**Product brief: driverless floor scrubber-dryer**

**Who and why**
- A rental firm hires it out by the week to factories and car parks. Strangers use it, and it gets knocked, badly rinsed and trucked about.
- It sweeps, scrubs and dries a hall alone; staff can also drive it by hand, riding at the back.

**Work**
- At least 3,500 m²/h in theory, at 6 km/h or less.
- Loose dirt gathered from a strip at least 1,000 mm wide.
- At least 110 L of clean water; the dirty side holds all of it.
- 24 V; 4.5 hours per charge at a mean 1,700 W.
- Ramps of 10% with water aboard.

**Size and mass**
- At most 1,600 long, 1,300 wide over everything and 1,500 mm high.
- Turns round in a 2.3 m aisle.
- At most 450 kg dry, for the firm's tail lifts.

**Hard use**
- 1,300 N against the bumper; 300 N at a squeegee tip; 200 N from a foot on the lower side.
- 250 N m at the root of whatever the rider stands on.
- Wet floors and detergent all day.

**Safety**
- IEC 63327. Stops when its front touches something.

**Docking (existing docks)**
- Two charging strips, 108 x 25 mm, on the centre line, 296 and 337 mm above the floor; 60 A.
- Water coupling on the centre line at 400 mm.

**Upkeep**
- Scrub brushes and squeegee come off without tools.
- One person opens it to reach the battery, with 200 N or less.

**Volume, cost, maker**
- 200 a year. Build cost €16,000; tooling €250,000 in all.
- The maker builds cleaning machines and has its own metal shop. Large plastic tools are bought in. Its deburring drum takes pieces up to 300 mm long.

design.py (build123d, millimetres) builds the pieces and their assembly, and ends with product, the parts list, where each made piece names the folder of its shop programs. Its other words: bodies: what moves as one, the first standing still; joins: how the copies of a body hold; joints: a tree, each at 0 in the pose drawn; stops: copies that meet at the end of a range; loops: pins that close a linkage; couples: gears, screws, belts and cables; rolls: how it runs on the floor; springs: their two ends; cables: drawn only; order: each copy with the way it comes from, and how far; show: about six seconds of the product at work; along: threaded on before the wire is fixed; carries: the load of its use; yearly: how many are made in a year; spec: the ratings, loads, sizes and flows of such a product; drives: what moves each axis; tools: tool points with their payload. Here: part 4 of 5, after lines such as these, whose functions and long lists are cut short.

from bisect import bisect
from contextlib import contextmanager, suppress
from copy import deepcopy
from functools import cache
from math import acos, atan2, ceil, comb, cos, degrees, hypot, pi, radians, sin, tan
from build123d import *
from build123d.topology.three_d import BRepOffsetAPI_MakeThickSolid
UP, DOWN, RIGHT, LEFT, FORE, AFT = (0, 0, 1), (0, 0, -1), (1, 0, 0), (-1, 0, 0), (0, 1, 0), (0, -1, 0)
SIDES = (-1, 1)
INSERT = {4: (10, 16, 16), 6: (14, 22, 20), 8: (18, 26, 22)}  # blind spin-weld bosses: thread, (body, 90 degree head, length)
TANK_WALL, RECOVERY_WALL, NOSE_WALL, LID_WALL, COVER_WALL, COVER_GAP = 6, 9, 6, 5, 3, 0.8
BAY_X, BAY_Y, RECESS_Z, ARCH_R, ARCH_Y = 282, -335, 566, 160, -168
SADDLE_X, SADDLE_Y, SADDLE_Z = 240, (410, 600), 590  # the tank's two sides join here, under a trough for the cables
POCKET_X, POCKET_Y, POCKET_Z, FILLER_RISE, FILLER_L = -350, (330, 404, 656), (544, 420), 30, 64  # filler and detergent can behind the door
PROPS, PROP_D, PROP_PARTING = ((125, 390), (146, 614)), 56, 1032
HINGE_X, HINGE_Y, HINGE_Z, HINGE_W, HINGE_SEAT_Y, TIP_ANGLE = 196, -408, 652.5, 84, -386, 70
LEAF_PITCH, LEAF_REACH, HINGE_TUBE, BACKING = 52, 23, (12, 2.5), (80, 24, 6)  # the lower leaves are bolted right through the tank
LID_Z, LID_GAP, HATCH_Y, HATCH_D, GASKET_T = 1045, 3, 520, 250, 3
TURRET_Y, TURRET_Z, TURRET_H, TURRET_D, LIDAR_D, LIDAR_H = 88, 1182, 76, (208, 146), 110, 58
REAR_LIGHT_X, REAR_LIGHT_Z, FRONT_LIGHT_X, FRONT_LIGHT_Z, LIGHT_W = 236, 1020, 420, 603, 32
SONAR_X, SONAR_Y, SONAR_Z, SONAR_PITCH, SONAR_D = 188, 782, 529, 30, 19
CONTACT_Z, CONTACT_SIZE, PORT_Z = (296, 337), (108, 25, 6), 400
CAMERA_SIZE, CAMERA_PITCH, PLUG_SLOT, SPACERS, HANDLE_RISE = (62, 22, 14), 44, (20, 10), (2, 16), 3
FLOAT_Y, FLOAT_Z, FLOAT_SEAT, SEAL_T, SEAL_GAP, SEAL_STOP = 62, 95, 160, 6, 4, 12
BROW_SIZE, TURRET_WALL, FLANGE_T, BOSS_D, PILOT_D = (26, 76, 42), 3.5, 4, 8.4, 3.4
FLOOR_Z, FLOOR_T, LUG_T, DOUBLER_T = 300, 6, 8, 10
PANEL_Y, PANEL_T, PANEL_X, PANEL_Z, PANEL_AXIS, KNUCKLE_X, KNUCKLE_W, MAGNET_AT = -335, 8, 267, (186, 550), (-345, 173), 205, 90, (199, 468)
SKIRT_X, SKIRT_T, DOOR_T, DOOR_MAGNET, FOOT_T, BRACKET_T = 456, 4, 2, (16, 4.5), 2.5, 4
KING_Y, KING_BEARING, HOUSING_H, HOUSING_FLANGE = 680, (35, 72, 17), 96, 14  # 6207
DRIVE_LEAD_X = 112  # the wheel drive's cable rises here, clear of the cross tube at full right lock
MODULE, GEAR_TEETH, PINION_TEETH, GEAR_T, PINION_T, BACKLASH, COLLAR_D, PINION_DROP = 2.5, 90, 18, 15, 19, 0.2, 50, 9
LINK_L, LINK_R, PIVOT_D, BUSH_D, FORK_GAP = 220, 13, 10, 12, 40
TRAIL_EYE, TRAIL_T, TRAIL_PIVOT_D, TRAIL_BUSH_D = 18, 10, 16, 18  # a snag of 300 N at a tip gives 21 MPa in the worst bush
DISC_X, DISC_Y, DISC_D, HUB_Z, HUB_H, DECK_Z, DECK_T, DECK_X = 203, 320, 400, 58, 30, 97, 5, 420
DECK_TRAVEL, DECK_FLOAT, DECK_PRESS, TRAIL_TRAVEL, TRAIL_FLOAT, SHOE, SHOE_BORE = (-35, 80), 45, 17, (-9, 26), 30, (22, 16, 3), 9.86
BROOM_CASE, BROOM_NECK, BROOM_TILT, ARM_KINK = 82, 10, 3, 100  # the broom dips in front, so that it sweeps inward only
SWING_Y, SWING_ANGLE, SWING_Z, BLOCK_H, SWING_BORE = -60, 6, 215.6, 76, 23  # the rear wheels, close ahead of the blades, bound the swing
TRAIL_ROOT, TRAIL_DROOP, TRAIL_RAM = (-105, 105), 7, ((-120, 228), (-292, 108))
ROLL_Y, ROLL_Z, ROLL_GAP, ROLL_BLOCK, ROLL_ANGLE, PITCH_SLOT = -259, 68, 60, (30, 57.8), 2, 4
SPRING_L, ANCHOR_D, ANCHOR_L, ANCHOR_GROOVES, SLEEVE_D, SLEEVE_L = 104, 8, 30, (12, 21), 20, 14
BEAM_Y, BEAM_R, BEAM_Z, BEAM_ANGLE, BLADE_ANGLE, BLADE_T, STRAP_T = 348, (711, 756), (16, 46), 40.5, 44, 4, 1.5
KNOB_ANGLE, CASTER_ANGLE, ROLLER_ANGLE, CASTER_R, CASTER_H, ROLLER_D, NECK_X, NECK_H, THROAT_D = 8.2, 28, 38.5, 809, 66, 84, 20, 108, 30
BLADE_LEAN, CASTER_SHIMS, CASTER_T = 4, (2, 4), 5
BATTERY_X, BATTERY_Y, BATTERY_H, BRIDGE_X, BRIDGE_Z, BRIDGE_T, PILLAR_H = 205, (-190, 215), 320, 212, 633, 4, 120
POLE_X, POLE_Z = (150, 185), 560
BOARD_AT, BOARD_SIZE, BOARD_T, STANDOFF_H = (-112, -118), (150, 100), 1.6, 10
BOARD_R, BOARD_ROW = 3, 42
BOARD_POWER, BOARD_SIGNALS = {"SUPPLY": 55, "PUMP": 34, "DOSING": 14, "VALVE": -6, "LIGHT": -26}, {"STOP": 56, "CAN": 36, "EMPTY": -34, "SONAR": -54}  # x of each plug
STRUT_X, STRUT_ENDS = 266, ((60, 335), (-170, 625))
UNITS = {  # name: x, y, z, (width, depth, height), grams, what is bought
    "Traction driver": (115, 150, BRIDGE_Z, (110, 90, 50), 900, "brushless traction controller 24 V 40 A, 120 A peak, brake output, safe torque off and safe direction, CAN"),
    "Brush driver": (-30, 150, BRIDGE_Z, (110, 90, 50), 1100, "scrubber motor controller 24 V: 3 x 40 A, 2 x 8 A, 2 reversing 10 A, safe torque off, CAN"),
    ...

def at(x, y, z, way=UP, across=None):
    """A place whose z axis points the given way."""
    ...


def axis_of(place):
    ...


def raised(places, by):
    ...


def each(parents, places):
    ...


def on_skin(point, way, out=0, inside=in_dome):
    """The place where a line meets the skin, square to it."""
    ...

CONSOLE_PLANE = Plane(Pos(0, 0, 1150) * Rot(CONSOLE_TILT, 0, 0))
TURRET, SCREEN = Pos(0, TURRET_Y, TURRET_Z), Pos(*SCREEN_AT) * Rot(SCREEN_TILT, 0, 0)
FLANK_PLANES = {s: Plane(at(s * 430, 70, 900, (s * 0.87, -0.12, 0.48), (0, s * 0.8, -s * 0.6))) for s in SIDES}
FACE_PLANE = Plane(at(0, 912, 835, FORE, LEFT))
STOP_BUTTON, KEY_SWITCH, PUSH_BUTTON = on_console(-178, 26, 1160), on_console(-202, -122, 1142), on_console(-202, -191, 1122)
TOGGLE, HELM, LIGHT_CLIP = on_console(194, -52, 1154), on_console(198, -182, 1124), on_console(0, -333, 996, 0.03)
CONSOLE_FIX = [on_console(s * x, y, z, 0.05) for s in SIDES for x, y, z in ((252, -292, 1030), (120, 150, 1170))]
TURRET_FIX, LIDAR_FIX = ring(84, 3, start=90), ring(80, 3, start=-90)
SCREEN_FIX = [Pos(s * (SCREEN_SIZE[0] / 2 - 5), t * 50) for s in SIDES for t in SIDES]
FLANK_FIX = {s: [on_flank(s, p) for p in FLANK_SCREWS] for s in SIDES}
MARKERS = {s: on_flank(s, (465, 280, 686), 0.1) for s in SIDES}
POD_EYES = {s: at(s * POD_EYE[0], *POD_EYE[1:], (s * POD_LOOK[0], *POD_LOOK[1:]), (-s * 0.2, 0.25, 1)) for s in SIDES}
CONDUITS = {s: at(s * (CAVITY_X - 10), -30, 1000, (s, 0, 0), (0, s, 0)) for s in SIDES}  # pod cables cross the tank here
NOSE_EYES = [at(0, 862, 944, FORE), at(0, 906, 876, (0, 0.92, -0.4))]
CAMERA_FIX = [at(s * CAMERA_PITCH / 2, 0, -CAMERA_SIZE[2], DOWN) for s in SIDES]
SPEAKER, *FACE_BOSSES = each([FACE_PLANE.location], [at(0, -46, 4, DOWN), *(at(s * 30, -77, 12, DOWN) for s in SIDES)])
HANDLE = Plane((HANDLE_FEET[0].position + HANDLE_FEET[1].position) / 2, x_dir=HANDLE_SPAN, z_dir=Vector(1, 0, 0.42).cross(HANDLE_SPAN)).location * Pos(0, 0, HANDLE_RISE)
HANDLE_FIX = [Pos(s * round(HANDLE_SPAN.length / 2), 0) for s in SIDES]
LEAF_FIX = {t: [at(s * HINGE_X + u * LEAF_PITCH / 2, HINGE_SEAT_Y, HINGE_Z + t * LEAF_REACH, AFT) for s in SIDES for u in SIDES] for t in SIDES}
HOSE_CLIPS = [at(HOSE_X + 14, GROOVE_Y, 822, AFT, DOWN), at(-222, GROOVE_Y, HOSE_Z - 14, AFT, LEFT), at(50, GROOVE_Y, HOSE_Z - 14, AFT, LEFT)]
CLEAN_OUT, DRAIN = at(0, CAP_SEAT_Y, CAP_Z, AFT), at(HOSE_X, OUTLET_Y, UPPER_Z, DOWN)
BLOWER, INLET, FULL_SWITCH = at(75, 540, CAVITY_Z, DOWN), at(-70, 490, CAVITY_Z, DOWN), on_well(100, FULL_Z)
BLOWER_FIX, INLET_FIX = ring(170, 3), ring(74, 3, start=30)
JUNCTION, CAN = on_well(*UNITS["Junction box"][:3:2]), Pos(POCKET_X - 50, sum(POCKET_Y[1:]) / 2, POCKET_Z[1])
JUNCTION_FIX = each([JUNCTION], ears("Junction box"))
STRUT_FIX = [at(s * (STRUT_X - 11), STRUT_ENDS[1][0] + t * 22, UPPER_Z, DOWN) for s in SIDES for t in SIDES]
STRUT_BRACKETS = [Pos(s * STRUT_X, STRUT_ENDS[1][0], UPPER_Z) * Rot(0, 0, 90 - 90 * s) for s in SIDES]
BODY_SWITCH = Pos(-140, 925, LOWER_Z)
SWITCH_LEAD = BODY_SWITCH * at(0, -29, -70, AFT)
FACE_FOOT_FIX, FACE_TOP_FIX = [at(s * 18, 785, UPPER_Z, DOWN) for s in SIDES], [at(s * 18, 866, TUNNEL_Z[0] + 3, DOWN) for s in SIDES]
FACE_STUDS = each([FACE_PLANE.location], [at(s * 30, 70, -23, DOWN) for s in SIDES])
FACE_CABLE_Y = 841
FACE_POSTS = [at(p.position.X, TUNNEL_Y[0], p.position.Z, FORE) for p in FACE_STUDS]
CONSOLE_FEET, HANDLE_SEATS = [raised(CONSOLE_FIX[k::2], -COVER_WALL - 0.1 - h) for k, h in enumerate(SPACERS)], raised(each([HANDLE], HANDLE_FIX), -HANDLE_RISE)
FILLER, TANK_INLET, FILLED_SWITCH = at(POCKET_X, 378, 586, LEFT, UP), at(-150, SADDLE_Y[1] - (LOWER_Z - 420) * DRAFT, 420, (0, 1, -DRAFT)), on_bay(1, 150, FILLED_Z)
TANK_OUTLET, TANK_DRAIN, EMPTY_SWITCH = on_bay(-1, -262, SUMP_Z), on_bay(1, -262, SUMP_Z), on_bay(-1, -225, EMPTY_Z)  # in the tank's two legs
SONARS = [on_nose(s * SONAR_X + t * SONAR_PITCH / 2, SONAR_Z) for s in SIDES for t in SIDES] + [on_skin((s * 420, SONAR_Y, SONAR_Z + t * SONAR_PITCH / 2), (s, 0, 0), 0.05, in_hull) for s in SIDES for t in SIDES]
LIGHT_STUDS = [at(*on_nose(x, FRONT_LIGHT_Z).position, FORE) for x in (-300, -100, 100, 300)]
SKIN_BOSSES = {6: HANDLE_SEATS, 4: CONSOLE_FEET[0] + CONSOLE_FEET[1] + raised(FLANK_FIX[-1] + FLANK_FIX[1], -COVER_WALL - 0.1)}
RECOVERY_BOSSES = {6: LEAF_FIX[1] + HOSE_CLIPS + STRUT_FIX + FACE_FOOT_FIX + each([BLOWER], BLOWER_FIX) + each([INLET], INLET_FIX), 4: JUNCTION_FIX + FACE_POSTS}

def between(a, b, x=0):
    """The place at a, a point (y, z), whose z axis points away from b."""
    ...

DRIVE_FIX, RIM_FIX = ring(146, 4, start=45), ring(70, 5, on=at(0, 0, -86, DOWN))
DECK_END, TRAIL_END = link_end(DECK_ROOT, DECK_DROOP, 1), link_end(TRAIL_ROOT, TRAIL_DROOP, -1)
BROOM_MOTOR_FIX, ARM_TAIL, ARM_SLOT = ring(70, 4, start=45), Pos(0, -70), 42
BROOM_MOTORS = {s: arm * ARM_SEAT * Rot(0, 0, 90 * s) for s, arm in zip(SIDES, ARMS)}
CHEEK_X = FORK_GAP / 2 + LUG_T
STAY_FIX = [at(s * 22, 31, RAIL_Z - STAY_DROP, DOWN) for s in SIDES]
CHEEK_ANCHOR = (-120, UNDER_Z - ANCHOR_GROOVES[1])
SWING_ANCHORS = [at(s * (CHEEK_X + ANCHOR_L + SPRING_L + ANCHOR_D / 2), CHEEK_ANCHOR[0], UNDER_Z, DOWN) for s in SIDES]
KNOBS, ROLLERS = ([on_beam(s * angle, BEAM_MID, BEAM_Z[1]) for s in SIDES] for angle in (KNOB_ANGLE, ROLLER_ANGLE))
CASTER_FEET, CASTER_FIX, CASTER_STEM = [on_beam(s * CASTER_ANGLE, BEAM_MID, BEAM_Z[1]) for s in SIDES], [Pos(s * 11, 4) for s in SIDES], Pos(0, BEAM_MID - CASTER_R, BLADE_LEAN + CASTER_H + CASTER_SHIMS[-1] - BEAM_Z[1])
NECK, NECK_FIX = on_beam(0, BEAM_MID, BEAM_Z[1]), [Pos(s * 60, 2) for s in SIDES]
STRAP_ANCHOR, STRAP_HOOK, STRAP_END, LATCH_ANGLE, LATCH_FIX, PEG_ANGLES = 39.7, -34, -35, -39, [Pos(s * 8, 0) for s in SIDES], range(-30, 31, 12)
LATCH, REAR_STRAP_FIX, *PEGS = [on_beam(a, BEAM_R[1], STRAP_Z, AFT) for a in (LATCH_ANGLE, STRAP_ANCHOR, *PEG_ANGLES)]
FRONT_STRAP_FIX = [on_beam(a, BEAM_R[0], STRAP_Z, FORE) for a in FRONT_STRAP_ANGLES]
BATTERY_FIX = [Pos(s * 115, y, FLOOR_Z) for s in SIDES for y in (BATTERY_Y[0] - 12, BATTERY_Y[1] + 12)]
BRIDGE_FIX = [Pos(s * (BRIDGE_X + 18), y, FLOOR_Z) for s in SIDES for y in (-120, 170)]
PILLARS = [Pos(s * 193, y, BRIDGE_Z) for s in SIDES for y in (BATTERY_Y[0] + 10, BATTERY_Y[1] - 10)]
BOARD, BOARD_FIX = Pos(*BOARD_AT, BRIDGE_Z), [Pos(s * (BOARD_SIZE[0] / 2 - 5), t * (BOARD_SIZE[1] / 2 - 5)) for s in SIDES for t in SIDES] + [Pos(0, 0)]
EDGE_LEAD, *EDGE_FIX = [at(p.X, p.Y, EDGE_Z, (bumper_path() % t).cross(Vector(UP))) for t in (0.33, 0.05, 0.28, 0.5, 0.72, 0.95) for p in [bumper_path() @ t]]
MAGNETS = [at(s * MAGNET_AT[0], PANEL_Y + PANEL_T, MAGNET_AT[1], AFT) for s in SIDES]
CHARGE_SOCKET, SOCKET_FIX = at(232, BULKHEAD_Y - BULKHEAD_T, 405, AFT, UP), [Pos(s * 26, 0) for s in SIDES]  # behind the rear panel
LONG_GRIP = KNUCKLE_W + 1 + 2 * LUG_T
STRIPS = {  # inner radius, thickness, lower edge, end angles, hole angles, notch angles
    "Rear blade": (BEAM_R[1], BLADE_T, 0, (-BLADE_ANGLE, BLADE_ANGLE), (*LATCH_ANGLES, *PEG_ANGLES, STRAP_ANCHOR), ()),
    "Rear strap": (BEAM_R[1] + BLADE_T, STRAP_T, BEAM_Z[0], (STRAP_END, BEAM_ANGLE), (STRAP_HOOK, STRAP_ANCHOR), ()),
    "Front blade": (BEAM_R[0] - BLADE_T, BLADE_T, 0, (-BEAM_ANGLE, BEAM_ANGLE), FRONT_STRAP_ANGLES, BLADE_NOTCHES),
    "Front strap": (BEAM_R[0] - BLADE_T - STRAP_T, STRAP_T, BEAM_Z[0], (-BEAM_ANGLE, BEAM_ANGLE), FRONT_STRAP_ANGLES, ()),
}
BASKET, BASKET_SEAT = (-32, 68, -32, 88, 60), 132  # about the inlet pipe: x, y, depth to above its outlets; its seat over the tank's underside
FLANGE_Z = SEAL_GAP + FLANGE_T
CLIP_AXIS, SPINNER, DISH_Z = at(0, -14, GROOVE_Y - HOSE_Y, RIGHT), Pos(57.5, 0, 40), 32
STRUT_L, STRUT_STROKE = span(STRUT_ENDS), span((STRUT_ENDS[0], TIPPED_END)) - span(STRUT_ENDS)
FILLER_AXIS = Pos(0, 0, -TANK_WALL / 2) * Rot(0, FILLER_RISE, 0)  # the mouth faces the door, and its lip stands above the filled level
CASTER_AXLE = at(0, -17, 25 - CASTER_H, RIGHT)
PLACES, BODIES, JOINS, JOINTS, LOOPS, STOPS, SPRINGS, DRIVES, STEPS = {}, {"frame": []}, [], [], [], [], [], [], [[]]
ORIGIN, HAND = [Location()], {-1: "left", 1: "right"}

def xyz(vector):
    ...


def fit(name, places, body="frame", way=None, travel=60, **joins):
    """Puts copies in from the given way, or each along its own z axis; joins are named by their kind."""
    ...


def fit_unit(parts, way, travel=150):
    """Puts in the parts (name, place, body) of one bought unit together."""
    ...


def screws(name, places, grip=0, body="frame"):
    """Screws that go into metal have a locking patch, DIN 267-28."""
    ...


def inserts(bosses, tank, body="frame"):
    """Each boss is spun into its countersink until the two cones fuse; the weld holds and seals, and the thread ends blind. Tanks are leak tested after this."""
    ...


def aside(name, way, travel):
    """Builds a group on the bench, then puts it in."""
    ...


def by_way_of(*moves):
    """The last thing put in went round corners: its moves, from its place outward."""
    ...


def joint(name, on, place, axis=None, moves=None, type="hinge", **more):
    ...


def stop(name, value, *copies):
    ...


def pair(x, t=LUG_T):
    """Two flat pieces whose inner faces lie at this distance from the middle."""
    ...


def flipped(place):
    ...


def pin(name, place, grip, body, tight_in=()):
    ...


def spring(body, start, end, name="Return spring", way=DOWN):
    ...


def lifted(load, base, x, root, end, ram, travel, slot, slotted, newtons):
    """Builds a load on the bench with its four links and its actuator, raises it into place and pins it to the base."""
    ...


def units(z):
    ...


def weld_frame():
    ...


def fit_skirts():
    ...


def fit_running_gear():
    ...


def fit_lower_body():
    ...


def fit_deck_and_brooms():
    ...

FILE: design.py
def fit_squeegee():
    post = Pos(0, SWING_Y, SWING_Z)
    for k, s in enumerate(SIDES, 1):
        stop("swing", s * SWING_ANGLE, f"Swing cheek-{k}", f"Swing stop-{k}")
    with aside("swing bracket", DOWN, 100):
        core_block = fit("Swing block", [post], "swing")
        for s, place in zip(SIDES, pair(FORK_GAP / 2)):
            fit("Swing cheek", [place], "swing", (s, 0, 0), weld=core_block)
        fit("Swing bush", [post], "swing", DOWN, press=core_block)
        fit("Swing bush", [flipped(post * Pos(0, 0, BLOCK_H))], "swing", UP, press=core_block)
        fit("Spring anchor", [at(s * CHEEK_X, *CHEEK_ANCHOR, (s, 0, 0)) for s in SIDES], "swing")
    fit("Swing stay", ORIGIN)
    by_way_of((0, 0, -25), (0, 110, 0), (0, 0, -250))  # over the axle
    screws("Screw M8x25", STAY_FIX, LUG_T)
    joint("swing", "frame", post, range=[-SWING_ANGLE, SWING_ANGLE])
    for s, anchor in zip(SIDES, SWING_ANCHORS):
        fit("Spring anchor", [anchor], travel=20)
        spring("swing", *(Vector(s * (CHEEK_X + ANCHOR_L + reach), *CHEEK_ANCHOR) for reach in (SPRING_L, 0)))
    with lifted("squeegee", "swing", CHEEK_X, TRAIL_ROOT, TRAIL_END, TRAIL_RAM, TRAIL_TRAVEL, TRAIL_FLOAT, "Swing cheek-2", 500):
        roll = at(0, ROLL_Y, ROLL_Z, FORE)
        head = fit("Roll block", raised([roll], -ROLL_BLOCK[1] / 2), "squeegee")
        for s, place in zip(SIDES, pair(FORK_GAP / 2)):
            stop("beam", -s * ROLL_ANGLE, "Carrier plate-1", fit("Carrier upright", [place], "squeegee", (s, 0, 0), weld=head))
        for place in (roll, flipped(roll)):
            fit("Trail bush", raised([place], -ROLL_BLOCK[1] / 2), "squeegee", -axis_of(place), 80, press=head)
        with aside("carrier", DOWN, 60):
            fit("Roll lug", [Pos(0, ROLL_Y + s * (ROLL_GAP + TRAIL_T) / 2, ROLL_Z) for s in SIDES], "beam", weld=fit("Carrier plate", ORIGIN, "beam"))
        screws("Shoulder screw 16x80", [roll], ROLL_GAP / 2 + TRAIL_T, "beam")
        fit("Thin nut M12", raised([flipped(roll)], ROLL_GAP / 2 + TRAIL_T), "beam")
    joint("beam", "squeegee", roll, range=[-ROLL_ANGLE, ROLL_ANGLE], holds_by="load", after={"squeegee lift": TRAIL_TRAVEL[1] / 2, "squeegee float": 0})
    with aside("squeegee beam", AFT, 300):
        fit("Squeegee beam", ORIGIN, "beam")
        fit("Blade peg", raised(PEGS, BLADE_T - 0.5), "beam")
        for name in STRIPS:
            fit(name, ORIGIN, "beam", AFT if "Rear" in name else FORE)
        screws("Button screw M5x16", [*FRONT_STRAP_FIX, REAR_STRAP_FIX], BLADE_T + STRAP_T + 0.02, "beam")
        fit("Strap latch", [LATCH], "beam", clamp="Rear strap-1")
        screws("Button screw M5x16", each([LATCH], LATCH_FIX), BLADE_T + STRAP_T + 2, "beam")
        fit("Suction neck", [NECK], "beam")
        fit("Wide washer M6", raised(each([NECK], NECK_FIX), FLANGE_T), "beam")
        screws("Screw M6x20", each([NECK], NECK_FIX), FLANGE_T + 1.6, "beam")
        for s, foot, roller in zip(SIDES, CASTER_FEET, ROLLERS):
            swivel, wheel, stem = f"{HAND[s]} caster", f"{HAND[s]} caster wheel", foot * CASTER_STEM * Pos(0, 0, -CASTER_SHIMS[-1]) * Rot(0, 0, -s * CASTER_ANGLE)
            fit("Caster bracket", [foot], "beam")
            screws("Screw M6x20", each([foot], CASTER_FIX), CASTER_T, "beam")
            for drop in CASTER_SHIMS:
                fit("Washer M10", raised([foot * CASTER_STEM], -drop), "beam", DOWN)
            fit_unit([("Caster stem", stem, "beam"), ("Caster fork", stem, swivel), ("Caster wheel", stem * CASTER_AXLE, wheel)], DOWN)
            fit("Caster knob", raised([stem], CASTER_SHIMS[-1] + CASTER_T), "beam")
            fit("Tip roller", [roller], f"{HAND[s]} roller")
            screws("Shoulder screw 10x30", [roller], 30, "beam")
            joint(swivel, "beam", stem)
            joint(wheel, swivel, stem * CASTER_AXLE, LEFT)
            joint(f"{HAND[s]} roller", "beam", roller)
    fit("Star knob", raised(KNOBS, DECK_T), "beam", travel=30)  # in open notches: a hard snag pulls the beam off


def fit_rear_panel():
    knuckles = [Pos(s * KNUCKLE_X, *PANEL_AXIS) for s in SIDES]
    fit("Charge socket", [CHARGE_SOCKET])
    screws("Screw M4x8", each([CHARGE_SOCKET], SOCKET_FIX), 3)
    with aside("rear panel", (0, -1, 0.1), 150):
        panel = fit("Rear panel", ORIGIN, "rear panel")
        fit("Panel knuckle", knuckles, "rear panel", AFT, weld=panel)
        magnet = fit("Pot magnet", [flipped(p) for p in MAGNETS], "rear panel")
        fit("Wide washer M6", raised(MAGNETS, PANEL_T), "rear panel")
        screws("Screw M6x16", MAGNETS, PANEL_T + 1.6, "rear panel")
    for s, knuckle in zip(SIDES, knuckles):
        pin("Long pin", knuckle * at(-s * LONG_GRIP / 2, 0, 0, (-s, 0, 0), UP), LONG_GRIP, "frame")
    joint("rear panel", "frame", knuckles[0], RIGHT, range=[0, 90], holds_by="hand")  # its two magnets hold it shut, and it lies on its lugs when open
    stop("rear panel", 0, magnet, "Bulkhead-1")
    stop("rear panel", 90, panel, "Panel lug-1")


def fit_electrics():
    units(FLOOR_Z)
    for s in SIDES:
        tube, rod, place = f"{HAND[s]} strut", f"{HAND[s]} strut rod", between(*STRUT_ENDS[::-1], s * (STRUT_X - 5))  # rod down, so that the oil wets the seal and damps the end
        low, high = (at(s * STRUT_X, *end, (-s, 0, 0)) for end in STRUT_ENDS)
        strut = fit_unit([("Gas spring", place, tube), ("Gas spring rod", place, rod)], (-s, 0, 0), 40)
        screws("Shoulder screw 10x10", [low], 10)
        joint(rod, "frame", place * Pos(0, 0, -STRUT_L), RIGHT)
        joint(tube, rod, place, type="slide", range=[0, round(STRUT_STROKE, 1)])
        LOOPS.append({"between": [tube, "upper body"], "at": xyz(high.position), "axis": RIGHT})
    stop("tip", TIP_ANGLE, *strut)
    fit("Battery", ORIGIN, travel=400)
    fit("Screw M8x25", raised(BATTERY_FIX, 8), travel=400)
    with aside("electronics", UP, 400):
        fit("Battery bridge", ORIGIN)
        units(BRIDGE_Z)
        fit("Board standoff", each([BOARD], BOARD_FIX))
        fit("Control board", raised([BOARD], STANDOFF_H))
        screws("Screw M3x8", each([BOARD], BOARD_FIX), STANDOFF_H + BOARD_T)
        fit("Cover pillar", PILLARS)
    screws("Button screw M6x10", BRIDGE_FIX, BRIDGE_T)
    fit("Drip cover", ORIGIN)
    screws("Screw M4x8", PILLARS, PILLAR_H + 1.5)


def fit_console(body):
    with aside("console", CONSOLE_PLANE.z_dir, 150):
        console = fit("Console", [CONSOLE_PLANE.location], body)
        with aside("turret", UP, 100):
            fit("Turret", [TURRET], body)
            fit_unit([(name, TURRET * Pos(0, 0, TURRET_H), body) for name in ("Lidar", "Lidar window")], UP)
            screws("Screw M4x12", [flipped(TURRET * p) for p in LIDAR_FIX], TURRET_WALL - TURRET_H, body)
        screws("Tapping screw 4.2x16", [flipped(TURRET * p) for p in TURRET_FIX], COVER_WALL + 0.15, body)
        JOINS.append([*fit_unit([(name, SCREEN, body) for name in ("Touchscreen", "Screen glass")], axis_of(SCREEN)), "glue"])
        screws("Screw M3x8", [flipped(SCREEN * p) for p in SCREEN_FIX], COVER_WALL + 0.15, body)
        for name, place in (("Stop button", STOP_BUTTON), ("Key switch", KEY_SWITCH), ("Push button", PUSH_BUTTON), ("Toggle switch", TOGGLE)):
            fit(name, [place], body, travel=80)
        fit_unit([("Helm encoder", HELM, body), ("Helm shaft", HELM, "hand wheel")], axis_of(HELM))
        fit("Ring nut M22", raised(map(flipped, (STOP_BUTTON, KEY_SWITCH, PUSH_BUTTON, HELM)), COVER_WALL + 0.4), body)
        fit("Ring nut M12", raised([flipped(TOGGLE)], COVER_WALL + 0.25), body)
        fit("Hand wheel", [HELM], "hand wheel")
        screws("Button screw M4x12", [HELM], DISH_Z, "hand wheel")
        fit("Spinner knob", [HELM * SPINNER], "hand wheel")  # it turns on its stud; like the switches, it is drawn in one piece
        fit("Rear light", [CONSOLE_PLANE.location], body, glue=console)
        fit("Cable holder", raised([flipped(LIGHT_CLIP)], COVER_WALL + 0.1), body)
        screws("Button screw M4x12", [LIGHT_CLIP], 0, body)
    screws("Button screw M4x12", CONSOLE_FIX[::2], 0, body)
    screws("Button screw M4x30", CONSOLE_FIX[1::2], 0, body)


def fit_upper_body(body="upper body"):
    fit("Hinge backing", [at(s * HINGE_X, BAY_Y, HINGE_Z - LEAF_REACH, FORE) for s in SIDES], travel=30)
    for s in SIDES:
        place = Pos(s * HINGE_X, HINGE_Y, HINGE_Z)
        fit_unit([("Lower hinge leaf", place, "frame"), ("Upper hinge leaf", place, body)], AFT)
    screws("Screw M6x65", LEAF_FIX[-1], 8)
    with aside(body, UP, 600):
        tank = fit("Recovery tank", ORIGIN, body)
        fit("Conduit", list(CONDUITS.values()), body, travel=220, weld=tank)  # hot-air welded
        inserts(RECOVERY_BOSSES, tank, body)
        inserts(SKIN_BOSSES, tank, body)
        fit("Pillar bung", [Pos(s * x, y, PROP_PARTING) for s in SIDES for x, y in PROPS], body, press=tank)  # they keep rinsing water out of the dry room
        for name, places in (("Console washer", CONSOLE_FEET[0]), ("Console spacer", CONSOLE_FEET[1]), ("Handle spacer", HANDLE_SEATS)):
            fit(name, places, body)
        for name, place in (("Inlet", INLET), ("Vacuum", BLOWER)):
            fit(f"{name} gasket", raised([place], (SEAL_GAP - SEAL_T) / 2), body)
            fit(f"{name} pipe", [place], body, travel=220)
        fit("Wide washer M6", raised(each([INLET], INLET_FIX), FLANGE_Z), body, travel=20)
        screws("Screw M6x25", each([INLET], INLET_FIX), FLANGE_Z + 1.6, body)
        fit("Blower", raised([BLOWER], FLANGE_Z), body)
        screws("Screw M6x25", each([BLOWER], BLOWER_FIX), FLANGE_Z + 4, body)
        JOINS.append([fit_unit([("Float cage", BLOWER, body), ("Float ball", BLOWER * Pos(0, FLOAT_Y, -FLOAT_Z), body)], UP, 200)[0], "Vacuum pipe-1", "press"])  # the ball rises freely in its cage
        fit("Debris basket", [Pos(INLET.position) * Pos(0, 0, BASKET_SEAT)], body, travel=220, rests="Inlet pipe-1")
        fit("Full switch", [FULL_SWITCH], body, travel=90, snap=tank)
        fit("Junction box", [JUNCTION], body)
        screws("Screw M4x12", JUNCTION_FIX, 3, body)
        fit("Tank cap", [CLEAN_OUT], body, snap=tank)
        elbow = fit("Drain elbow", [DRAIN], body, weld=tank)  # spin welded
        fit("Hose clip", HOSE_CLIPS, body)
        fit("Clip sleeve", HOSE_CLIPS, body)
        screws("Button screw M6x12", HOSE_CLIPS, 3, body)
        with aside("drain hose", AFT, 100):
            fit("Hose clamp", [DRAIN * at(0, 32.5, 40, FORE)], body, FORE, 20, clamp=fit("Drain hose", ORIGIN, body, press=elbow))
        fit("Grab handle", [HANDLE], body)
        screws("Screw M6x25", each([HANDLE], HANDLE_FIX), 10, body)
        fit("Snap post", FACE_POSTS, body, travel=100)
        with aside("sensor panel", FORE, 120):
            panel = fit("Sensor panel", [FACE_PLANE.location], body)
            fit("Depth camera", NOSE_EYES, body)
            screws("Screw M3x8", each(NOSE_EYES, CAMERA_FIX), 3, body)
            with aside("sensor foot", AFT, 60):
                fit("Clinch nut M4", raised(map(flipped, FACE_TOP_FIX), FOOT_T), body, press=fit("Sensor foot", ORIGIN, body))
            screws("Tapping screw 4.2x16", FACE_BOSSES, FOOT_T, body)
            fit("Speaker", [SPEAKER], body, travel=10, glue=panel)
            for k, place in enumerate(FACE_STUDS, 1):  # the panel snaps on between its cameras, and is screwed at its foot
                fit("Ball stud", [place], body, snap=f"Snap post-{k}")
        with aside("sensor bracket", DOWN, 100):
            fit("Small grommet", [at(0, FACE_CABLE_Y, FACE_TOP_FIX[0].position.Z - BRACKET_T, DOWN)], body, travel=20, snap=fit("Sensor bracket", ORIGIN, body))
        screws("Screw M6x16", FACE_FOOT_FIX, BRACKET_T, body)
        screws("Screw M4x12", FACE_TOP_FIX, BRACKET_T, body)
        for s, plane in FLANK_PLANES.items():
            with aside(f"{HAND[s]} flank", plane.z_dir, 100):
                panel = fit(f"{HAND[s].capitalize()} flank panel", [plane.location], body)
                with aside(f"{HAND[s]} pod", plane.z_dir, 100):
                    pod = fit(f"{HAND[s].capitalize()} pod", [plane.location], body, glue=panel)
                    fit("Depth camera", [POD_EYES[s]], body, -plane.z_dir, glue=pod)  # bonded round its window, which seals it
                fit("Marker lamp", [MARKERS[s]], body, snap=panel)
            screws("Button screw M4x12", FLANK_FIX[s], 0, body)
        fit_console(body)
        for s, place in zip(SIDES, STRUT_BRACKETS):
            with aside(f"{HAND[s]} strut bracket", DOWN, 60):
                fit("Weld nut M8", [at(s * (STRUT_X + DECK_T), *STRUT_ENDS[1], (s, 0, 0))], body, weld=fit("Strut bracket", [place], body))
        screws("Screw M6x20", STRUT_FIX, DECK_T, body)
    screws("Screw M6x20", LEAF_FIX[1], 8, body)
    # The gas springs are connected last, at full length, with the body tipped open on its hinges.
    fit("Shoulder screw 10x10", [at(s * (STRUT_X - 10), *STRUT_ENDS[1], (-s, 0, 0)) for s in SIDES], body, travel=30)
    # Shut, the empty body's weight gives 350 N m against the gas springs' 155, so 140 N lifts its nose. Open, it stands balanced over its hinges on the locked springs.
    joint("tip", "frame", Pos(0, HINGE_Y, HINGE_Z), RIGHT, body, range=[0, TIP_ANGLE], holds_by=["Gas spring-1", "Gas spring rod-1"])
    stop("tip", 0, tank, "Body pad-1")
    joint("hand wheel", body, HELM, holds_by="hand")
    hatch = Pos(0, HATCH_Y, LID_Z)
    fit("Lid gasket", [hatch], body, snap=tank)  # the vacuum draws the lid down on it
    fit("Tank lid", ORIGIN, "lid", travel=150)
    joint("lid", body, hatch, type="slide", range=[0, 150], loose=True)


for station in (weld_frame, fit_rear_panel, fit_skirts, fit_running_gear, fit_lower_body, fit_squeegee, fit_deck_and_brooms, fit_electrics, fit_upper_body):
    station()


def copies(name, piece):
    return [place * piece for place in PLACES[name]]


# ---------------------------------------------------------------- Harness and hoses


def run(d, finish, *points):
    """A cable through (body, point) or (body, point, direction); a direction left out follows the neighbours."""
    spots = [Vector(p[1]) for p in points]
    legs = [(b - a).normalized() for a, b in zip(spots, spots[1:])]
    ways = [Vector(p[2]) if len(p) == 3 else a + b for p, a, b in zip(points, [legs[0], *legs], [*legs, legs[-1]])]
    return {"d": d, "finish": finish, "through": [[p[0], xyz(spot), xyz(way.normalized())] for p, spot, way in zip(points, spots, ways)]}


def via(*points, body="frame"):
    return [(body, p[:3], *p[3:]) for p in points]


def above(*points):
    return via(*points, body="upper body")


def socket(name, along=0, way=UP):
    """A socket on top of a unit or the board: cables leave it UP and reach it DOWN. The fuse box has a plus row (1) and a minus row (-1)."""
    if name == "Control board":
        x, y = (BOARD_POWER[along], -BOARD_ROW) if along in BOARD_POWER else (BOARD_SIGNALS[along], BOARD_ROW)
        return "frame", (BOARD_AT[0] + x, BOARD_AT[1] + y, BRIDGE_Z + STANDOFF_H + BOARD_T), way
    x, y, z, (_, _, h) = UNITS[name][:4]
    if name == "Fuse box":
        return "frame", (x + along[0], y + 24 * along[1], z + h), way
    return ("upper body", tuple((JUNCTION * Pos(along, 0, h)).position), AFT if way == UP else FORE) if name == "Junction box" else ("frame", (x + along, y, z + h), way)


def jumper(d, finish, a, b, height=722):
    start, end = socket(*a), socket(*b, DOWN)
    return run(d, finish, start, ("frame", (*((u + v) / 2 for u, v in zip(start[1][:2], end[1][:2])), height)), end)


def into(place, depth, body="frame"):
    """The end of a lead at the back of a fitting."""
    return body, tuple((place * Pos(0, 0, -depth)).position), tuple(axis_of(place))


def over_saddle(x, z=SADDLE_Z + 10, way=FORE):
    """Through the trough of the tank."""
    return via(*((x, y, z, way) for y in SADDLE_Y[:: way[1]]))


def to_front(lane):
    """The signal way along the left of the bay."""
    bay = via((-200, -70 + lane, 700), (-224, -45 + lane, 665), (-236, 10 + lane, 606 - lane, FORE), (-236, 230, 600 - lane, FORE))
    return [*bay, *over_saddle(0.6 * lane - 200), *via((-215, 690, 540 - lane))]


def to_rear(lane):
    """The power way along the right of the bay."""
    return [*over_saddle(200 + lane, way=AFT), *via((232, 150, 590 + lane), (226, 10 + 2 * lane, 650), (208, -55 + 2 * lane, 702))]


def past_hinge(x):
    """A loop behind the battery, which pays out as the body tips."""
    return [*via((x + 130, -190, 715), (x + 115, -228, 620), (x + 55, -228, 560), (x, -236, 690)), *above((x - 10, -190, 800))]


def over_well(x, shift):
    """A hose lies loose from its grommet to a tie under the roof, in an arch 1,020 long; the tipped body takes 900."""
    return via((x, -236, 700, UP), (x, -232, 805, UP)) + above((x + 0.35 * shift, -118, 945, (shift / 330, 1, 0)), (x + 0.68 * shift, -12, 868, (shift / 330, 1, -2.4)), (x + shift, 98, 792, (shift / 330, 1, 0)))

def harness():
    # Each lead has a plug at both ends and ties along its way, and each hose a clamp or cuff; these are not drawn
    red, black, grey, yellow, hose = "red plastic", "black rubber", "grey plastic", "yellow plastic", "#c8d4d8 plastic"
    power = [
        run(12, red, *via((POLE_X[1], -204, POLE_Z, AFT), (POLE_X[1], -243, 620, UP), (176, -180, 722), (170, -80, 730)), socket("Main fuse", 14, DOWN)),
        run(12, black, *via((POLE_X[0], -204, POLE_Z, AFT), (POLE_X[0], -243, 620, UP), (155, -190, 716)), socket("Fuse box", (40, -1), DOWN)),
        jumper(12, red, ("Main fuse", 0), ("Contactor", 13), 725),
        jumper(12, red, ("Contactor", -13), ("Fuse box", (14, 1)), 736),
        jumper(10, red, ("Main fuse", -14), ("Fuse box", (28, 1)), 710),
        *(jumper(d, colour, ("Fuse box", (x, pole)), (name, along + 6 * pole), 729 - 8 * pole) for d, name, x, along in ((8, "Traction driver", -2, -39), (10, "Brush driver", -32, 39)) for pole, colour in zip(SIDES, (black, red))),
        jumper(6, black, ("Fuse box", (-44, 1)), ("Steering driver", 16), 742),
        jumper(6, black, ("Fuse box", (-16, 1)), ("Converter", 24), 705),
        jumper(5, black, ("Converter", -24), ("Computer", 62), 712),
        jumper(5, black, ("Converter", -10), ("Control board", "SUPPLY"), 726),
        jumper(4, black, ("Converter", 2), ("Safety relay", 14)),
        *(run(4, colour, socket(*start), *via((-130, 25, 716 + lane / 4), (-205, 30, 700 + lane / 4), (-222, 60, 645)), *to_front(lane)[3:6], *via((-180, UNITS[end[0]][1] - 20, 500)), socket(*end, DOWN)) for lane, colour, start, end in ((-8, black, ("Converter", 12), ("Router", 14)), (-16, grey, ("Computer", 46), ("Router", -14)), (32, black, ("Computer", 14), ("Charge contactor", 0)))),
        jumper(5, red, ("Safety relay", 6), ("Contactor", 0), 716),  # coil and mirror contact
        *(jumper(4, red, ("Precharge relay", along), end, 706) for along, end in ((14, ("Fuse box", (35, 1))), (0, ("Fuse box", (-9, 1))), (-14, ("Safety relay", 10)))),
        *(jumper(4, yellow, ("Safety relay", start), (f"{name} driver", end), 746) for name, start, end in (("Traction", 17, -8), ("Brush", 3, -46), ("Steering", -17, 11))),  # safe torque off
        *(run(8, colour, ("frame", tuple((CHARGE_SOCKET * Pos(0, 8 * pole, -30)).position), FORE), *via((232 - 8 * pole, -238, 460, UP), (226 - 8 * pole, -232, 640), (180 - 5 * pole, -205, 712)), socket("Fuse box", (49, pole), DOWN)) for pole, colour in zip(SIDES, (black, red))),
        jumper(4, grey, ("Safety relay", -14), ("Control board", "STOP"), 706),
        jumper(4, grey, ("Inertial unit", 0), ("Traction driver", 22), 738),
        jumper(4, grey, ("Traction driver", -20), ("Brush driver", 22), 738),
        jumper(4, grey, ("Brush driver", -38), ("Steering driver", 6), 720),
        jumper(4, grey, ("Steering driver", -2), ("Computer", -30)),
        jumper(4, grey, ("Computer", 30), ("Control board", "CAN"), 710),
        run(8, red, *via((20, 952, CONTACT_Z[1], AFT), (20, 890, CONTACT_Z[1], AFT), (-10, 872, 372), (-110, 850, 410)), socket("Charge contactor", -13, DOWN)),
        run(8, red, socket("Charge contactor", 13), *via((-110, 820, 520), (120, 760, 590)), *to_rear(6), socket("Fuse box", (42, 1), DOWN)),
        run(8, black, *via((-20, 952, CONTACT_Z[0], AFT), (-20, 890, CONTACT_Z[0], AFT), (0, 881, CONTACT_Z[0], RIGHT), (50, 883, 312), (130, 880, 375), (215, 760, 520)), *to_rear(-6), socket("Fuse box", (24, -1), DOWN)),
    ]
    motors = [
        # Between its grommet and its plug the wheel drive's cable lies in a free loop 430 long, without ties; full lock takes 370.
        run(12, black, socket("Traction driver", 10), *via((130, 200, 728)), *over_saddle(176), *via((228, 690, 505), (235, 700, 330, DOWN), (235, 700, 285, DOWN), (235, 740, 245, FORE), (235, 780, 245, FORE)), *via((DRIVE_LEAD_X - 10, KING_Y + 100, 245, AFT), (DRIVE_LEAD_X, KING_Y + 38, 245, AFT), (DRIVE_LEAD_X, KING_Y, 207, DOWN), body="fork")),
        run(8, black, socket("Steering driver", -10), *via((-156, 210, 700)), *over_saddle(-150), *via((-40, KING_Y + 50, 570), (70, KING_Y + 105, 510), (135, KING_Y + 44, 482, AFT))),
        run(4, grey, socket("Steering driver", -18), *via((-168, 210, 700)), *over_saddle(-162), *via((-60, KING_Y - 10, 520), (0, KING_Y, 424, DOWN))),
        *(run(10, black, socket("Brush driver", s * 8 - 4), *via((s * 22 - 34, 200, 722), (s * 150, 300, 600)), ("deck", (s * DISC_X, DISC_Y, 387), DOWN)) for s in SIDES),
        *(run(6, black, socket("Brush driver", s * 17 - 4), *via((s * 45 - 34, 210, 712)), *over_saddle(s * 224), *via((s * 250, 690, 500), (s * 244, 706, 320, DOWN), (s * 244, 706, 270, DOWN)), (f"{HAND[s]} arm", tuple((BROOM_MOTORS[s] * Pos(0, 120, -8)).position), DOWN)) for s in SIDES),
        run(6, black, socket("Brush driver", -30), *via((-62, 215, 700), (-50, 250, 500)), ("deck actuator", (0, 286, 385), FORE)),
        run(6, black, socket("Brush driver", -4), *via((-25, 100, 730, AFT), (-18, -170, 725, AFT), (10, -225, 600), (31, -247, 310, DOWN), (31, -247, 285, DOWN)), ("squeegee actuator", tuple((between(*TRAIL_RAM) * Pos(0, 54, -100)).position), (0, 0.57, -0.82))),
        *(run(4, black, socket("Control board", along), *via(*((BOARD_AT[0] + BOARD_POWER[along], *p) for p in ((-195, 680), (-222, 600))), *way), socket(name, -18, DOWN)) for name, along, way in (("Water pump", "PUMP", ()), ("Dosing pump", "DOSING", ((60, -212, 470), (195, -222, 440))))),
        run(4, black, socket("Control board", "VALVE"), *via((-170, -130, 700)), *to_front(0)[:4], *via((-130, 262, 480)), socket("Water valve", 0, DOWN)),
        run(4, black, socket("Control board", "LIGHT"), *via((-180, -120, 690)), *to_front(8), *via((-100, 880, FRONT_LIGHT_Z, FORE)), into(LIGHT_STUDS[1], 12)),
    ]
    sensors = [
        run(4, grey, socket("Control board", "SONAR"), *to_front(16), into(SONARS[0], 130), into(SONARS[0], 20)),
        *(run(3, grey, ("frame", into(a, 20)[1], tuple(-axis_of(a))), ("frame", into(a, reach)[1], tuple(-axis_of(a))), into(b, reach), into(b, 20)) for a, b, reach in ((SONARS[1], SONARS[2], 85), (SONARS[0], SONARS[1], 30), (SONARS[2], SONARS[3], 30))),
        *(run(3, grey, ("frame", into(front, 20)[1], tuple(-axis_of(front))), ("frame", into(front, 85)[1], tuple(-axis_of(front))), *via((s * 360, SONAR_Y - 8, SONAR_Z, (s, 0, 0)), (s * 395, SONAR_Y - 8, SONAR_Z, (s, 0, 0))), into(side, 20)) for s, front, heads in ((-1, SONARS[0], SONARS[4:6]), (1, SONARS[3], SONARS[6:])) for side in heads),
        run(4, grey, socket("Control board", "EMPTY"), *via((-160, -130, 700), (-172, -205, 660), (-235, -235, 480), (-249, -249, 320, DOWN), (-249, -249, 280, DOWN)), into(flipped(EMPTY_SWITCH), 14)),
        run(4, grey, socket("Computer", -10), *via((20, 92, 712), (195, 96, 690), (222, 110, 640)), into(flipped(FILLED_SWITCH), 14)),
        run(4, yellow, socket("Safety relay", -10), *via((-120, -90, 738)), *to_front(-24)[1:], *via((*(SWITCH_LEAD * Pos(0, 0, 16)).position, FORE), (*(SWITCH_LEAD * Pos(0, 0, -10)).position, FORE)), into(BODY_SWITCH, 35)),
        run(4, yellow, socket("Safety relay", -6), *via((-120, -80, 730)), *to_front(24), *via((-228, 694, 320, DOWN), (-228, 704, 275), (-205, 840, 250), (-205, 905, 180)), into(flipped(EDGE_LEAD), 0)),
    ]
    upper = [
        run(10, black, socket("Brush driver", 13), *via((-5, 105, 722, AFT), (-5, -190, 722, AFT), (-20, -245, 640), (-70, -250, 590), (-110, -245, 680)), *above((-105, -205, 775), (-20, -60, 775), (50, 270, 768), (75, 492, 680, FORE))),
        run(12, grey, socket("Computer", -60), *via((-170, -25, 728, AFT), (-165, -185, 722, AFT), (-160, -240, 640), (-178, -262, 580), (-192, -235, 670)), *above((-186, -226, 765), (-165, -170, 805), (-100, -60, 900)), socket("Junction box", -48, DOWN)),
        run(5, yellow, socket("Safety relay", 0), *past_hinge(-130), *above((-185, -60, 1000)), into(STOP_BUTTON, 45, "upper body")),
        run(4, yellow, socket("Safety relay", -3), *past_hinge(-138), *above((-190, -190, 1000)), into(PUSH_BUTTON, 35, "upper body")),  # reset
        run(4, red, socket("Converter", 18), *via((50, -40, 732)), *past_hinge(-122), *above((-190, -125, 1000)), into(KEY_SWITCH, 40, "upper body")),  # remote on, two cores
        run(4, grey, socket("Junction box", -4), *above((-2, -30, 1000)), into(TURRET * Pos(0, -40), 0, "upper body"), into(TURRET, -TURRET_H, "upper body")),
        *(run(4, grey, socket("Junction box", along), *above(((place.position.X + along) / 2, min(place.position.Y, -30), 1000)), into(place, depth, "upper body")) for place, depth, along in ((SCREEN, 26, 4), (TOGGLE, 30, 28), (HELM, 40, 20))),
        *(run(2, colour, socket("Junction box", x + 48), *above((x, -150, 1080), *(tuple(on_skin((x, y, 950), UP, 2.2).position) for y in (-255, -285, -315)))) for x, colour in ((-61, red), (-59, black))),
        *(run(0.6, colour, socket("Junction box", s * 33), *above((s * 150, y - 240, 800), (s * 180, y - 40, 780), (s * 215, y - 15, 690), (s * 235, y - 15, HINGE_Z, (s, 0, 0)), (s * 430, y - 15, HINGE_Z, (s, 0, 0)), (s * 456, y, HINGE_Z, (s, 0, 0)), *((*on_skin((s * 440, y, z), (s, 0, 0), COVER_GAP / 2).position, UP) for z in (664, 686)))) for s in SIDES for y, colour in ((278, red), (282, black))),  # flat leads of the marker lamps
        *(run(4, grey, socket("Junction box", s * 38), *above((s * 200, -30, 1000, (s, 0, 0)), (s * 405, -30, 1000, (s, 0, 0))), into(POD_EYES[s], CAMERA_SIZE[2], "upper body")) for s in SIDES),
        run(4, grey, socket("Junction box", 46), *above((60, 0, 945)), into(flipped(FULL_SWITCH), 14, "upper body")),
        *(run(4, grey, socket("Junction box", 12), *above((x + 130, 0, 880), (x + 185, 120, 795), (x + 185, 600, 740), (x + 120, 690, 630), (x, 790, 615), (x, FACE_CABLE_Y, 690, UP), (x, FACE_CABLE_Y, 760, UP), (x, y, place.position.Z - 17, UP)), into(place, depth, "upper body")) for x, y, place, depth in ((-5, 826, NOSE_EYES[0], CAMERA_SIZE[2]), (0, 826, NOSE_EYES[1], CAMERA_SIZE[2]), (5, FACE_CABLE_Y, flipped(SPEAKER), 12))),
    ]
    hoses = [
        run(44, black, ("beam", tuple((NECK * Pos(NECK_X, 1, NECK_H)).position), UP), ("beam", tuple((NECK * Pos(NECK_X, 30, 158)).position), (0, 1, 1)), *via((55, -262, 310, (0, 0.2, 1))), *over_well(50, -190), *above((-150, 250, 780), (-90, 410, 680, (0.3, 1, 0)), (*(INLET * Pos(0, 0, 46)).position, UP))),
        run(44, black, *via((138, -262, 260, UP), (138, -262, 310, UP)), *over_well(104, -190), *above((-50, 290, 780), (*(BLOWER * Pos(0, 100, FLANGE_Z + 80)).position, FORE))),  # the damp exhaust leaves under the floor
        run(16, hose, *via((*(TANK_OUTLET * Pos(0, 30, 28)).position, UP), (-257, -262, 288, UP), (-207, -262, 335, RIGHT))),
        run(16, hose, *via((-145, -262, 335, RIGHT), (-118, -262, 335, RIGHT))),
        run(16, hose, *via((-100, -262, 366, UP), (-185, -245, 440), (-232, -170, 450, FORE), (-232, 205, 440, FORE), (-185, 245, 420), (-106, 265, 335, RIGHT))),
        *(run(10, hose, *via((-64, 265, 335, RIGHT), *way, (s * 102, 402, 310, DOWN)), ("deck", (s * 120, 400, DECK_Z + 24), DOWN)) for s, way in ((-1, ((-45, 300, 380), (-85, 385, 380))), (1, ((50, 262, 345), (95, 360, 370))))),
        run(16, hose, *via((0, 886, PORT_Z, AFT), (-110, 770, 430)), into(flipped(TANK_INLET), 22)),
        run(3, hose, ("frame", tuple((CAN * Pos(0, -70, 208)).position), UP), *via((-360, 440, 652.5, RIGHT), (-275, 385, 652.5, RIGHT), (-244, 280, 560), (-238, -185, 520, AFT), (-170, -218, 500), (60, -205, 440), (170, -215, 420), (202, -250, 354, DOWN))),
        run(3, hose, *via((202, -274, 354, UP), (140, -300, 400), (-40, -298, 400), (-105, -280, 366, DOWN))),
    ]
    return power + motors + sensors + upper + hoses


# ---------------------------------------------------------------- Parts list

STEEL, STRONG_STEEL, STAINLESS, ALUMINIUM, ZINC = "mild steel S235", "structural steel S355", "stainless steel 304", "aluminium 6061-T6", "zinc steel"
CREAM, GREY, BLACK, ORANGE, BLUE = "#d9d5c7 plastic", "#303238 plastic", "#1d1e21 plastic", "#f2661c plastic", "#6db4ff plastic"
BLACK_PAINT, GREY_PAINT, PANEL_PAINT = "#202124 paint", "#303238 paint", "#44464c paint"
COARSE = {3: 0.5, 4: 0.7, 5: 0.8, 6: 1, 8: 1.25, 10: 1.5, 12: 1.75}


def made(material, finish, *names):
    return {name: {"folder": name.lower().replace(" ", "_"), "material": material, "finish": finish} for name in names}


def bought(what, finish=None, grams=None, **more):
    return {key: value for key, value in {"bought": what, "finish": finish, "grams": grams, **more}.items() if value}


def tapped(d, places, depth, pitch=None):
    return [{"male": False, "d": d, "pitch": pitch or COARSE[d], "from": xyz(p.position), "to": xyz((p * Pos(0, 0, -depth)).position)} for p in places]


def stud(d, start, end, pitch=None):
    return [{"male": True, "d": d, "pitch": pitch or COARSE[d], "from": [0, 0, start], "to": [0, 0, end]}]


def lifts(deck, squeegee):
    """Below the touch of the floor, the shoes take up the stroke."""
    return {"deck lift": deck, "deck float": max(-deck, 0), "squeegee lift": squeegee, "squeegee float": max(-squeegee, 0)}


PIECES = {
    **made(STEEL, BLACK_PAINT, "Floor plate", "Rail", "Cross tube", "Axle tube", "Axle hanger", "Swing pad", "Swing stop", "Steering doubler", "Deck lug", "Ram tower", "Strut lug", "Broom pad", "Bulkhead", "Panel lug", "Hood", "Hood cheek", "Bulkhead gusset", "Skirt stop", "Fork crown", "Fork leg", "Toe guard", "Deck plate", "Deck eye", "Deck upright"),
    **made(STRONG_STEEL, BLACK_PAINT, "Swing post", "Skirt post", "Stub axle", "Kingpin", "Bumper plate", "Bumper bar"),
    **made(STRONG_STEEL, PANEL_PAINT, "Rear panel"),
    **made(STEEL, PANEL_PAINT, "Panel knuckle"),
    **made(STAINLESS, STAINLESS, "Long pin", "Return spring", "Ram pin", "Rear strap", "Front strap", "Caster bracket", "Curtain strap", "Spring tab", "Spring pin", "Debris basket"),
    **made(STEEL, ZINC, "Wheel spacer", "Kingpin spacer", "Gear guard", "Swing block", "Swing cheek", "Swing stay", "Roll block", "Roll lug", "Link", "Trail link", "Hinge backing", "Broom arm", "Battery bridge", "Sensor foot", "Sensor bracket", "Strut bracket"),
    **made(ALUMINIUM, ALUMINIUM, "Steering housing", "Squeegee beam", "Brush hub", "Broom shim"),
    **made("steel C45", ZINC, "Steering pinion", "Steering gear"),
    **made("spring steel", ZINC, "Deck spring"),
    **made("HDPE", GREY, "Solution tank", "Nose", "Hinge tube"),
    **made("copper", "copper", "Charging contact"),
    **made(STEEL, GREY_PAINT, "Side door", "Left skirt", "Right skirt", "Skirt block"),
    **made(STRONG_STEEL, ZINC, "Carrier plate", "Carrier upright"),
    **made("acetal (POM)", BLACK, "Float shoe"),
    **made("rubber NR", "#e0424e rubber", "Rear blade", "Front blade"),
    **made("PP", BLACK, "Suction neck", "Inlet pipe", "Vacuum pipe"),
    **made("acetal (POM)", ORANGE, "Tip roller"),
    **made("rubber NR", "black rubber", "Deck curtain"),
    **made("FR4", "green plastic", "Control board"),
    **made("aluminium 5052-H32", ALUMINIUM, "Drip cover"),
    **made("HDPE", CREAM, "Recovery tank", "Conduit", "Tank lid"),
    **made("foam", "black rubber", "Inlet gasket", "Vacuum gasket"),
    **made("PA12", BLACK, "Hose clip"),
    **made("ABS", CREAM, "Sensor panel", "Left flank panel", "Left pod", "Right flank panel", "Right pod", "Console", "Turret", "Hand wheel"),
    **{name: bought(unit[5], ALUMINIUM if unit[4] > 280 else BLACK, unit[4]) for name, unit in UNITS.items()},
    "Weld nut M8": bought("flanged weld nut ISO 21670, M8", "steel", 9, material=STEEL, threads=tapped(8, [Pos(0, 0, 8)], 8)),
    "Pot magnet": bought("ferrite pot magnet 40 x 8, M6, 90 N", ZINC, 55, threads=tapped(6, [flipped(Location())], 8)),
    "Wide washer M6": bought("wide washer ISO 7093, 6.4 x 18 x 1.6", STAINLESS, 3),
    "Button screw M6x12": bought("ISO7380 M6x12", STAINLESS),
    "E-clip": bought("DIN6799 8"),
    "Grommet": bought("rubber grommet for a 32 hole in 6 plate", "black rubber", 3, material="rubber EPDM"),
    "Hose grommet": bought("rubber grommet for a 70 hole in 6 plate", "black rubber", 7, material="rubber EPDM"),
    "Small grommet": bought("rubber grommet for a 20 hole in 4 plate", "black rubber", 2, material="rubber EPDM"),
    "Wheel hub": bought("polyurethane wheel 260 x 80, 350 kg, seats for 6205", "#b4b6b4 paint", 3600, material=ALUMINIUM),
    "Rear tyre": bought("polyurethane wheel 260 x 80, 350 kg, seats for 6205", "#a39a86 plastic", 1300),
    "Inner ring 6205": bought("BEARING 6205"),
    "Outer ring 6205": bought("BEARING 6205"),
    "End washer 16": bought("heavy washer 16.5 x 33 x 4", ZINC, 21),
    "Lock nut M16": bought("flanged lock nut with nylon ring, ISO 7043, M16", ZINC, 48, threads=tapped(16, [Pos(0, 0, 15)], 15, 2)),
    "Hub cap": bought("push-in hub cap 52", "#7c7e80 plastic", 20, material="PP"),
    "Inner ring 6207": bought("ball bearing 6207-2RS 35 x 72 x 17", "steel", 90),
    "Outer ring 6207": bought("ball bearing 6207-2RS 35 x 72 x 17", "steel", 200),
    "Screw M8x25": bought("ISO4762 M8x25", STAINLESS),
    "Steering motor": bought("servo geared motor 24 V 200 W 3000 rpm, planetary 60:1", BLACK_PAINT, 2600),
    "Steering shaft": bought("servo geared motor 24 V 200 W 3000 rpm, planetary 60:1", "steel", 120, threads=tapped(5, [at(0, 0, 0.5 - PINION_DROP - PINION_T, DOWN)], 20)),
    "Screw M6x16": bought("ISO4762 M6x16", STAINLESS),
    "End washer 5": bought("heavy washer 5.5 x 22 x 2", ZINC, 6),
    "Screw M5x16": bought("ISO4762 M5x16", STAINLESS),
    "Traction motor": bought("wheel drive geared motor 24 V 800 W 3000 rpm, planetary 28:1, encoder, brake with hand release", BLACK_PAINT, 13500),
    "Traction flange": bought("wheel drive geared motor 24 V 800 W 3000 rpm, planetary 28:1, encoder, brake with hand release", "steel", 1300, threads=tapped(8, RIM_FIX, 13.5)),
    "Screw M10x25": bought("ISO4762 M10x25", STAINLESS),
    "Drive rim": bought("drive wheel 250 x 76, non-marking polyurethane", GREY_PAINT, 4300, material="cast iron"),
    "Drive tyre": bought("drive wheel 250 x 76, non-marking polyurethane", GREY, 1600),
    "Screw M8x20": bought("ISO4762 M8x20", STAINLESS),
    "End washer 12": bought("heavy washer 12.5 x 45 x 5", ZINC, 58),
    "Screw M12x30": bought("ISO4762 M12x30", STAINLESS),
    "Encoder magnet": bought("encoder target: hexagon screw M12 x 30 with a diametral magnet in its head", STAINLESS, 50, threads=stud(12, 0, -30)),
    "Steering encoder": bought("absolute magnetic angle encoder 14 bit 24 V, cap type, IP67", BLACK, 150),
    "Screw M4x12": bought("ISO4762 M4x12", STAINLESS),
    "Button screw M6x8": bought("ISO7380 M6x8", STAINLESS),
    "Insert M8": bought("blind spin-weld boss with a moulded-in brass nut M8", BLACK, 14, material="HDPE", threads=tapped(8, ORIGIN, INSERT[8][2] - 3)),
    "Insert M6": bought("blind spin-weld boss with a moulded-in brass nut M6", BLACK, 8, material="HDPE", threads=tapped(6, ORIGIN, INSERT[6][2] - 3)),
    "Insert M4": bought("blind spin-weld boss with a moulded-in brass nut M4", BLACK, 3, material="HDPE", threads=tapped(4, ORIGIN, INSERT[4][2] - 3)),
    "Tank nipple": bought("push-in tank nipple 13 mm with sealing grommet", BLACK, 12, material="PP"),
    "Level switch": bought("side float switch 24 V 0.5 A with push-in seal", "white plastic", 25, material="PP"),
    "Full switch": bought("side float switch 24 V 0.5 A with push-in seal for a 9 mm wall", "white plastic", 25, material="PP"),
    "Filler neck": bought("weld-on filler neck 46, angled 30 degrees", BLACK, 40, material="HDPE", threads=[{**thread, "male": True} for thread in tapped(46, raised([FILLER_AXIS], FILLER_L), 14, 3)]),
    "Filler cap": bought("vented screw cap 46 with liner", BLACK, 15, material="PP", threads=tapped(46, raised(ORIGIN, FILLER_L), 14, 3)),
    "Body pad": bought("rubber buffer 30 x 5 with M6 stud", "black rubber", 15, threads=stud(6, 0, -14)),
    "Tank elbow": bought("push-in tank elbow 13 mm with sealing grommet", BLACK, 16, material="PP"),
    "Drain plug": bought("push-in drain plug with sealing grommet", BLACK, 12, material="PP"),
    "Sonar": bought("push-fit ultrasonic range sensor 24 V 0.3 W, bus type, IP67", "#8a8f98 plastic", 15),
    "Sonar bezel": bought("rubber sealing bezel for two sonar heads", "#8a8f98 rubber", 3, material="rubber EPDM"),
    "Blanking plug": bought("push-in blanking plug 8", "chrome", 2),
    "Water port": bought("dock water coupling with check valve, push-in", BLACK, 60, material="PP"),
    "Front light": bought("flexible LED light bar 24 V 10 W, 940 long, push-in studs", BLUE, 240),
    "Body switch": bought("push-in plunger door switch 24 V, two poles, travel 10, drawn pressed by 7", BLACK, 15),
    "Contact stud": bought("flanged brass stud M6 x 28", "brass", 6, material="brass C360", threads=stud(6, -1.5, -28)),
    "Brass nut M6": bought("ISO4032 M6", "brass"),
    "Cable lug": bought("ring of a cable lug 16 mm2, M6", "copper", 1.6),
    "Cable gland": bought("snap-in cable gland 22 for cable 8", BLACK, 5, material="PA6"),
    "Screw M6x20": bought("ISO4762 M6x20", STAINLESS),
    "Bumper edge": bought("pressure-sensing safety edge 24 V, EPDM on an aluminium rail", "#2c2d30 plastic", 2200, threads=tapped(6, EDGE_FIX, 12)),
    "Detergent can": bought("detergent can 3 L", "white plastic", 180, material="HDPE"),
    "Door magnet": bought("neodymium pot magnet 16 x 4.5 with M4 stud, 45 N", ZINC, 8, threads=stud(4, 0, -8)),
    "Button screw M4x12": bought("ISO7380 M4x12", STAINLESS),
    "Swing bush": bought("flanged polymer plain bush 20 x 23 x 21", "#3a3a3a plastic", 4, material="acetal (POM)"),
    "Spring anchor": bought("spring anchor post M6 x 30 with grooves and a cross hole", STAINLESS, 12, threads=stud(6, 0, -6)),
    "Pivot bush": bought("flanged polymer plain bush 10 x 12 x 10", "#3a3a3a plastic", 1, material="acetal (POM)"),
    "Trail bush": bought("flanged polymer plain bush 16 x 18 x 12", "#3a3a3a plastic", 1.5, material="acetal (POM)"),
    "Shoulder screw 10x10": bought("shoulder screw ISO 7379 10 x 10, M8", STAINLESS, 21, threads=stud(8, -10, -23)),
    "Shoulder screw 16x12": bought("shoulder screw ISO 7379 16 x 12, M12", STAINLESS, 72, threads=stud(12, -12, -30)),
    "Shoulder screw 16x80": bought("shoulder screw ISO 7379 16 x 80, M12", STAINLESS, 178, threads=stud(12, -80, -98)),
    "Thin nut M12": bought("ISO4035 M12", STAINLESS),
    "Squeegee actuator": bought("linear actuator 24 V 50 W 500 N, stroke 35, self-locking, end switches and position feedback", ALUMINIUM, 900),
    "Squeegee rod": bought("linear actuator 24 V 50 W 500 N, stroke 35, self-locking, end switches and position feedback", ALUMINIUM, 200),
    "Button screw M5x16": bought("ISO7380 M5x16", STAINLESS),
    "Strap latch": bought("over-centre draw latch clip with adjustable hook, 600 N", STAINLESS, 50),
    "Blade peg": bought("ISO4026 M5x12", STAINLESS),
    "Washer M10": bought("ISO7089 M10", STAINLESS),
    "Caster stem": bought("swivel castor 50, M10 stem, 40 kg", STAINLESS, 45, threads=stud(10, 0, 25)),
    "Caster fork": bought("swivel castor 50, M10 stem, 40 kg", STAINLESS, 80),
    "Caster wheel": bought("swivel castor 50, M10 stem, 40 kg", "#c9beb4 plastic", 40),
    "Caster knob": bought("lobed knob 36 with M10 nut", BLACK, 22, threads=tapped(10, [Pos(0, 0, 19)], 19)),
    "Shoulder screw 10x30": bought("shoulder screw ISO 7379 10 x 30, M8", STAINLESS, 33, threads=stud(8, -30, -43)),
    "Star knob": bought("star knob 63 with M8 stud", ORANGE, 50, threads=stud(8, 0, -22)),
    "Spring sleeve": bought("nylon spacer 10.2 x 20 x 13.5", "white plastic", 4),
    "Spring spacer": bought("spacer sleeve 6.4 x 16 x 14", STAINLESS, 19),
    "Nozzle": bought("push-in water nozzle, 8 mm barb", "white plastic", 4, material="PP"),
    "Button screw M5x12": bought("ISO7380 M5x12", STAINLESS),
    "Deck actuator": bought("linear actuator 24 V 60 W 1100 N, stroke 115, self-locking, end switches and position feedback", ALUMINIUM, 1300),
    "Deck rod": bought("linear actuator 24 V 60 W 1100 N, stroke 115, self-locking, end switches and position feedback", ALUMINIUM, 300),
    "Disc motor": bought("brush geared motor 24 V 560 W, 15:1, 200 rpm", BLACK_PAINT, 9500),
    "Disc shaft": bought("brush geared motor 24 V 560 W, 15:1, 200 rpm", "steel", 300, threads=tapped(8, [at(0, 0, HUB_Z + 0.5 - DECK_Z, DOWN)], 20)),
    "Lock nut M8": bought("ISO7040 M8", STAINLESS),
    "Brush magnet": bought("ferrite pot magnet 50 x 10, bore 8.5, 180 N", ZINC, 85),
    "Screw M8x12": bought("ISO4762 M8x12", STAINLESS),
    "Brush centre": bought("disc scrub brush 400, polypropylene bristle, with a gimballed steel centre", ZINC, 620, material=STEEL),
    "Brush gimbal": bought("disc scrub brush 400, polypropylene bristle, with a gimballed steel centre", ZINC, 240),
    "Disc brush": bought("disc scrub brush 400, polypropylene bristle, with a gimballed steel centre", BLACK, 2200),
    "Broom motor": bought("sealed worm geared motor 24 V 80 W, 30:1, 100 rpm", ALUMINIUM, 2200, threads=tapped(6, BROOM_MOTOR_FIX, 12)),
    "Broom shaft": bought("sealed worm geared motor 24 V 80 W, 30:1, 100 rpm", "steel", 200, threads=tapped(8, [at(0, 0, 0.5 - BROOM_NECK - HUB_H, DOWN)], 20)),
    "End washer 8": bought("heavy washer 8.5 x 32 x 3", ZINC, 18),
    "Side broom": bought("side broom 350, nylon bristle", BLACK, 700),
    "Screw M8x40": bought("ISO4762 M8x40", STAINLESS),
    "Thrust washer": bought("polymer thrust washer 12 x 24 x 1", "#3a3a3a plastic", 1, material="acetal (POM)"),
    "Screw M4x8": bought("ISO4762 M4x8", STAINLESS),
    "Gas spring": bought("gas spring 350 N, stroke 275, with eyes, inward damping of 700 N at 30 mm/s, hydraulic end damping and a lock at full length", BLACK_PAINT, 380),
    "Gas spring rod": bought("gas spring 350 N, stroke 275, with eyes, inward damping of 700 N at 30 mm/s, hydraulic end damping and a lock at full length", "chrome", 180),
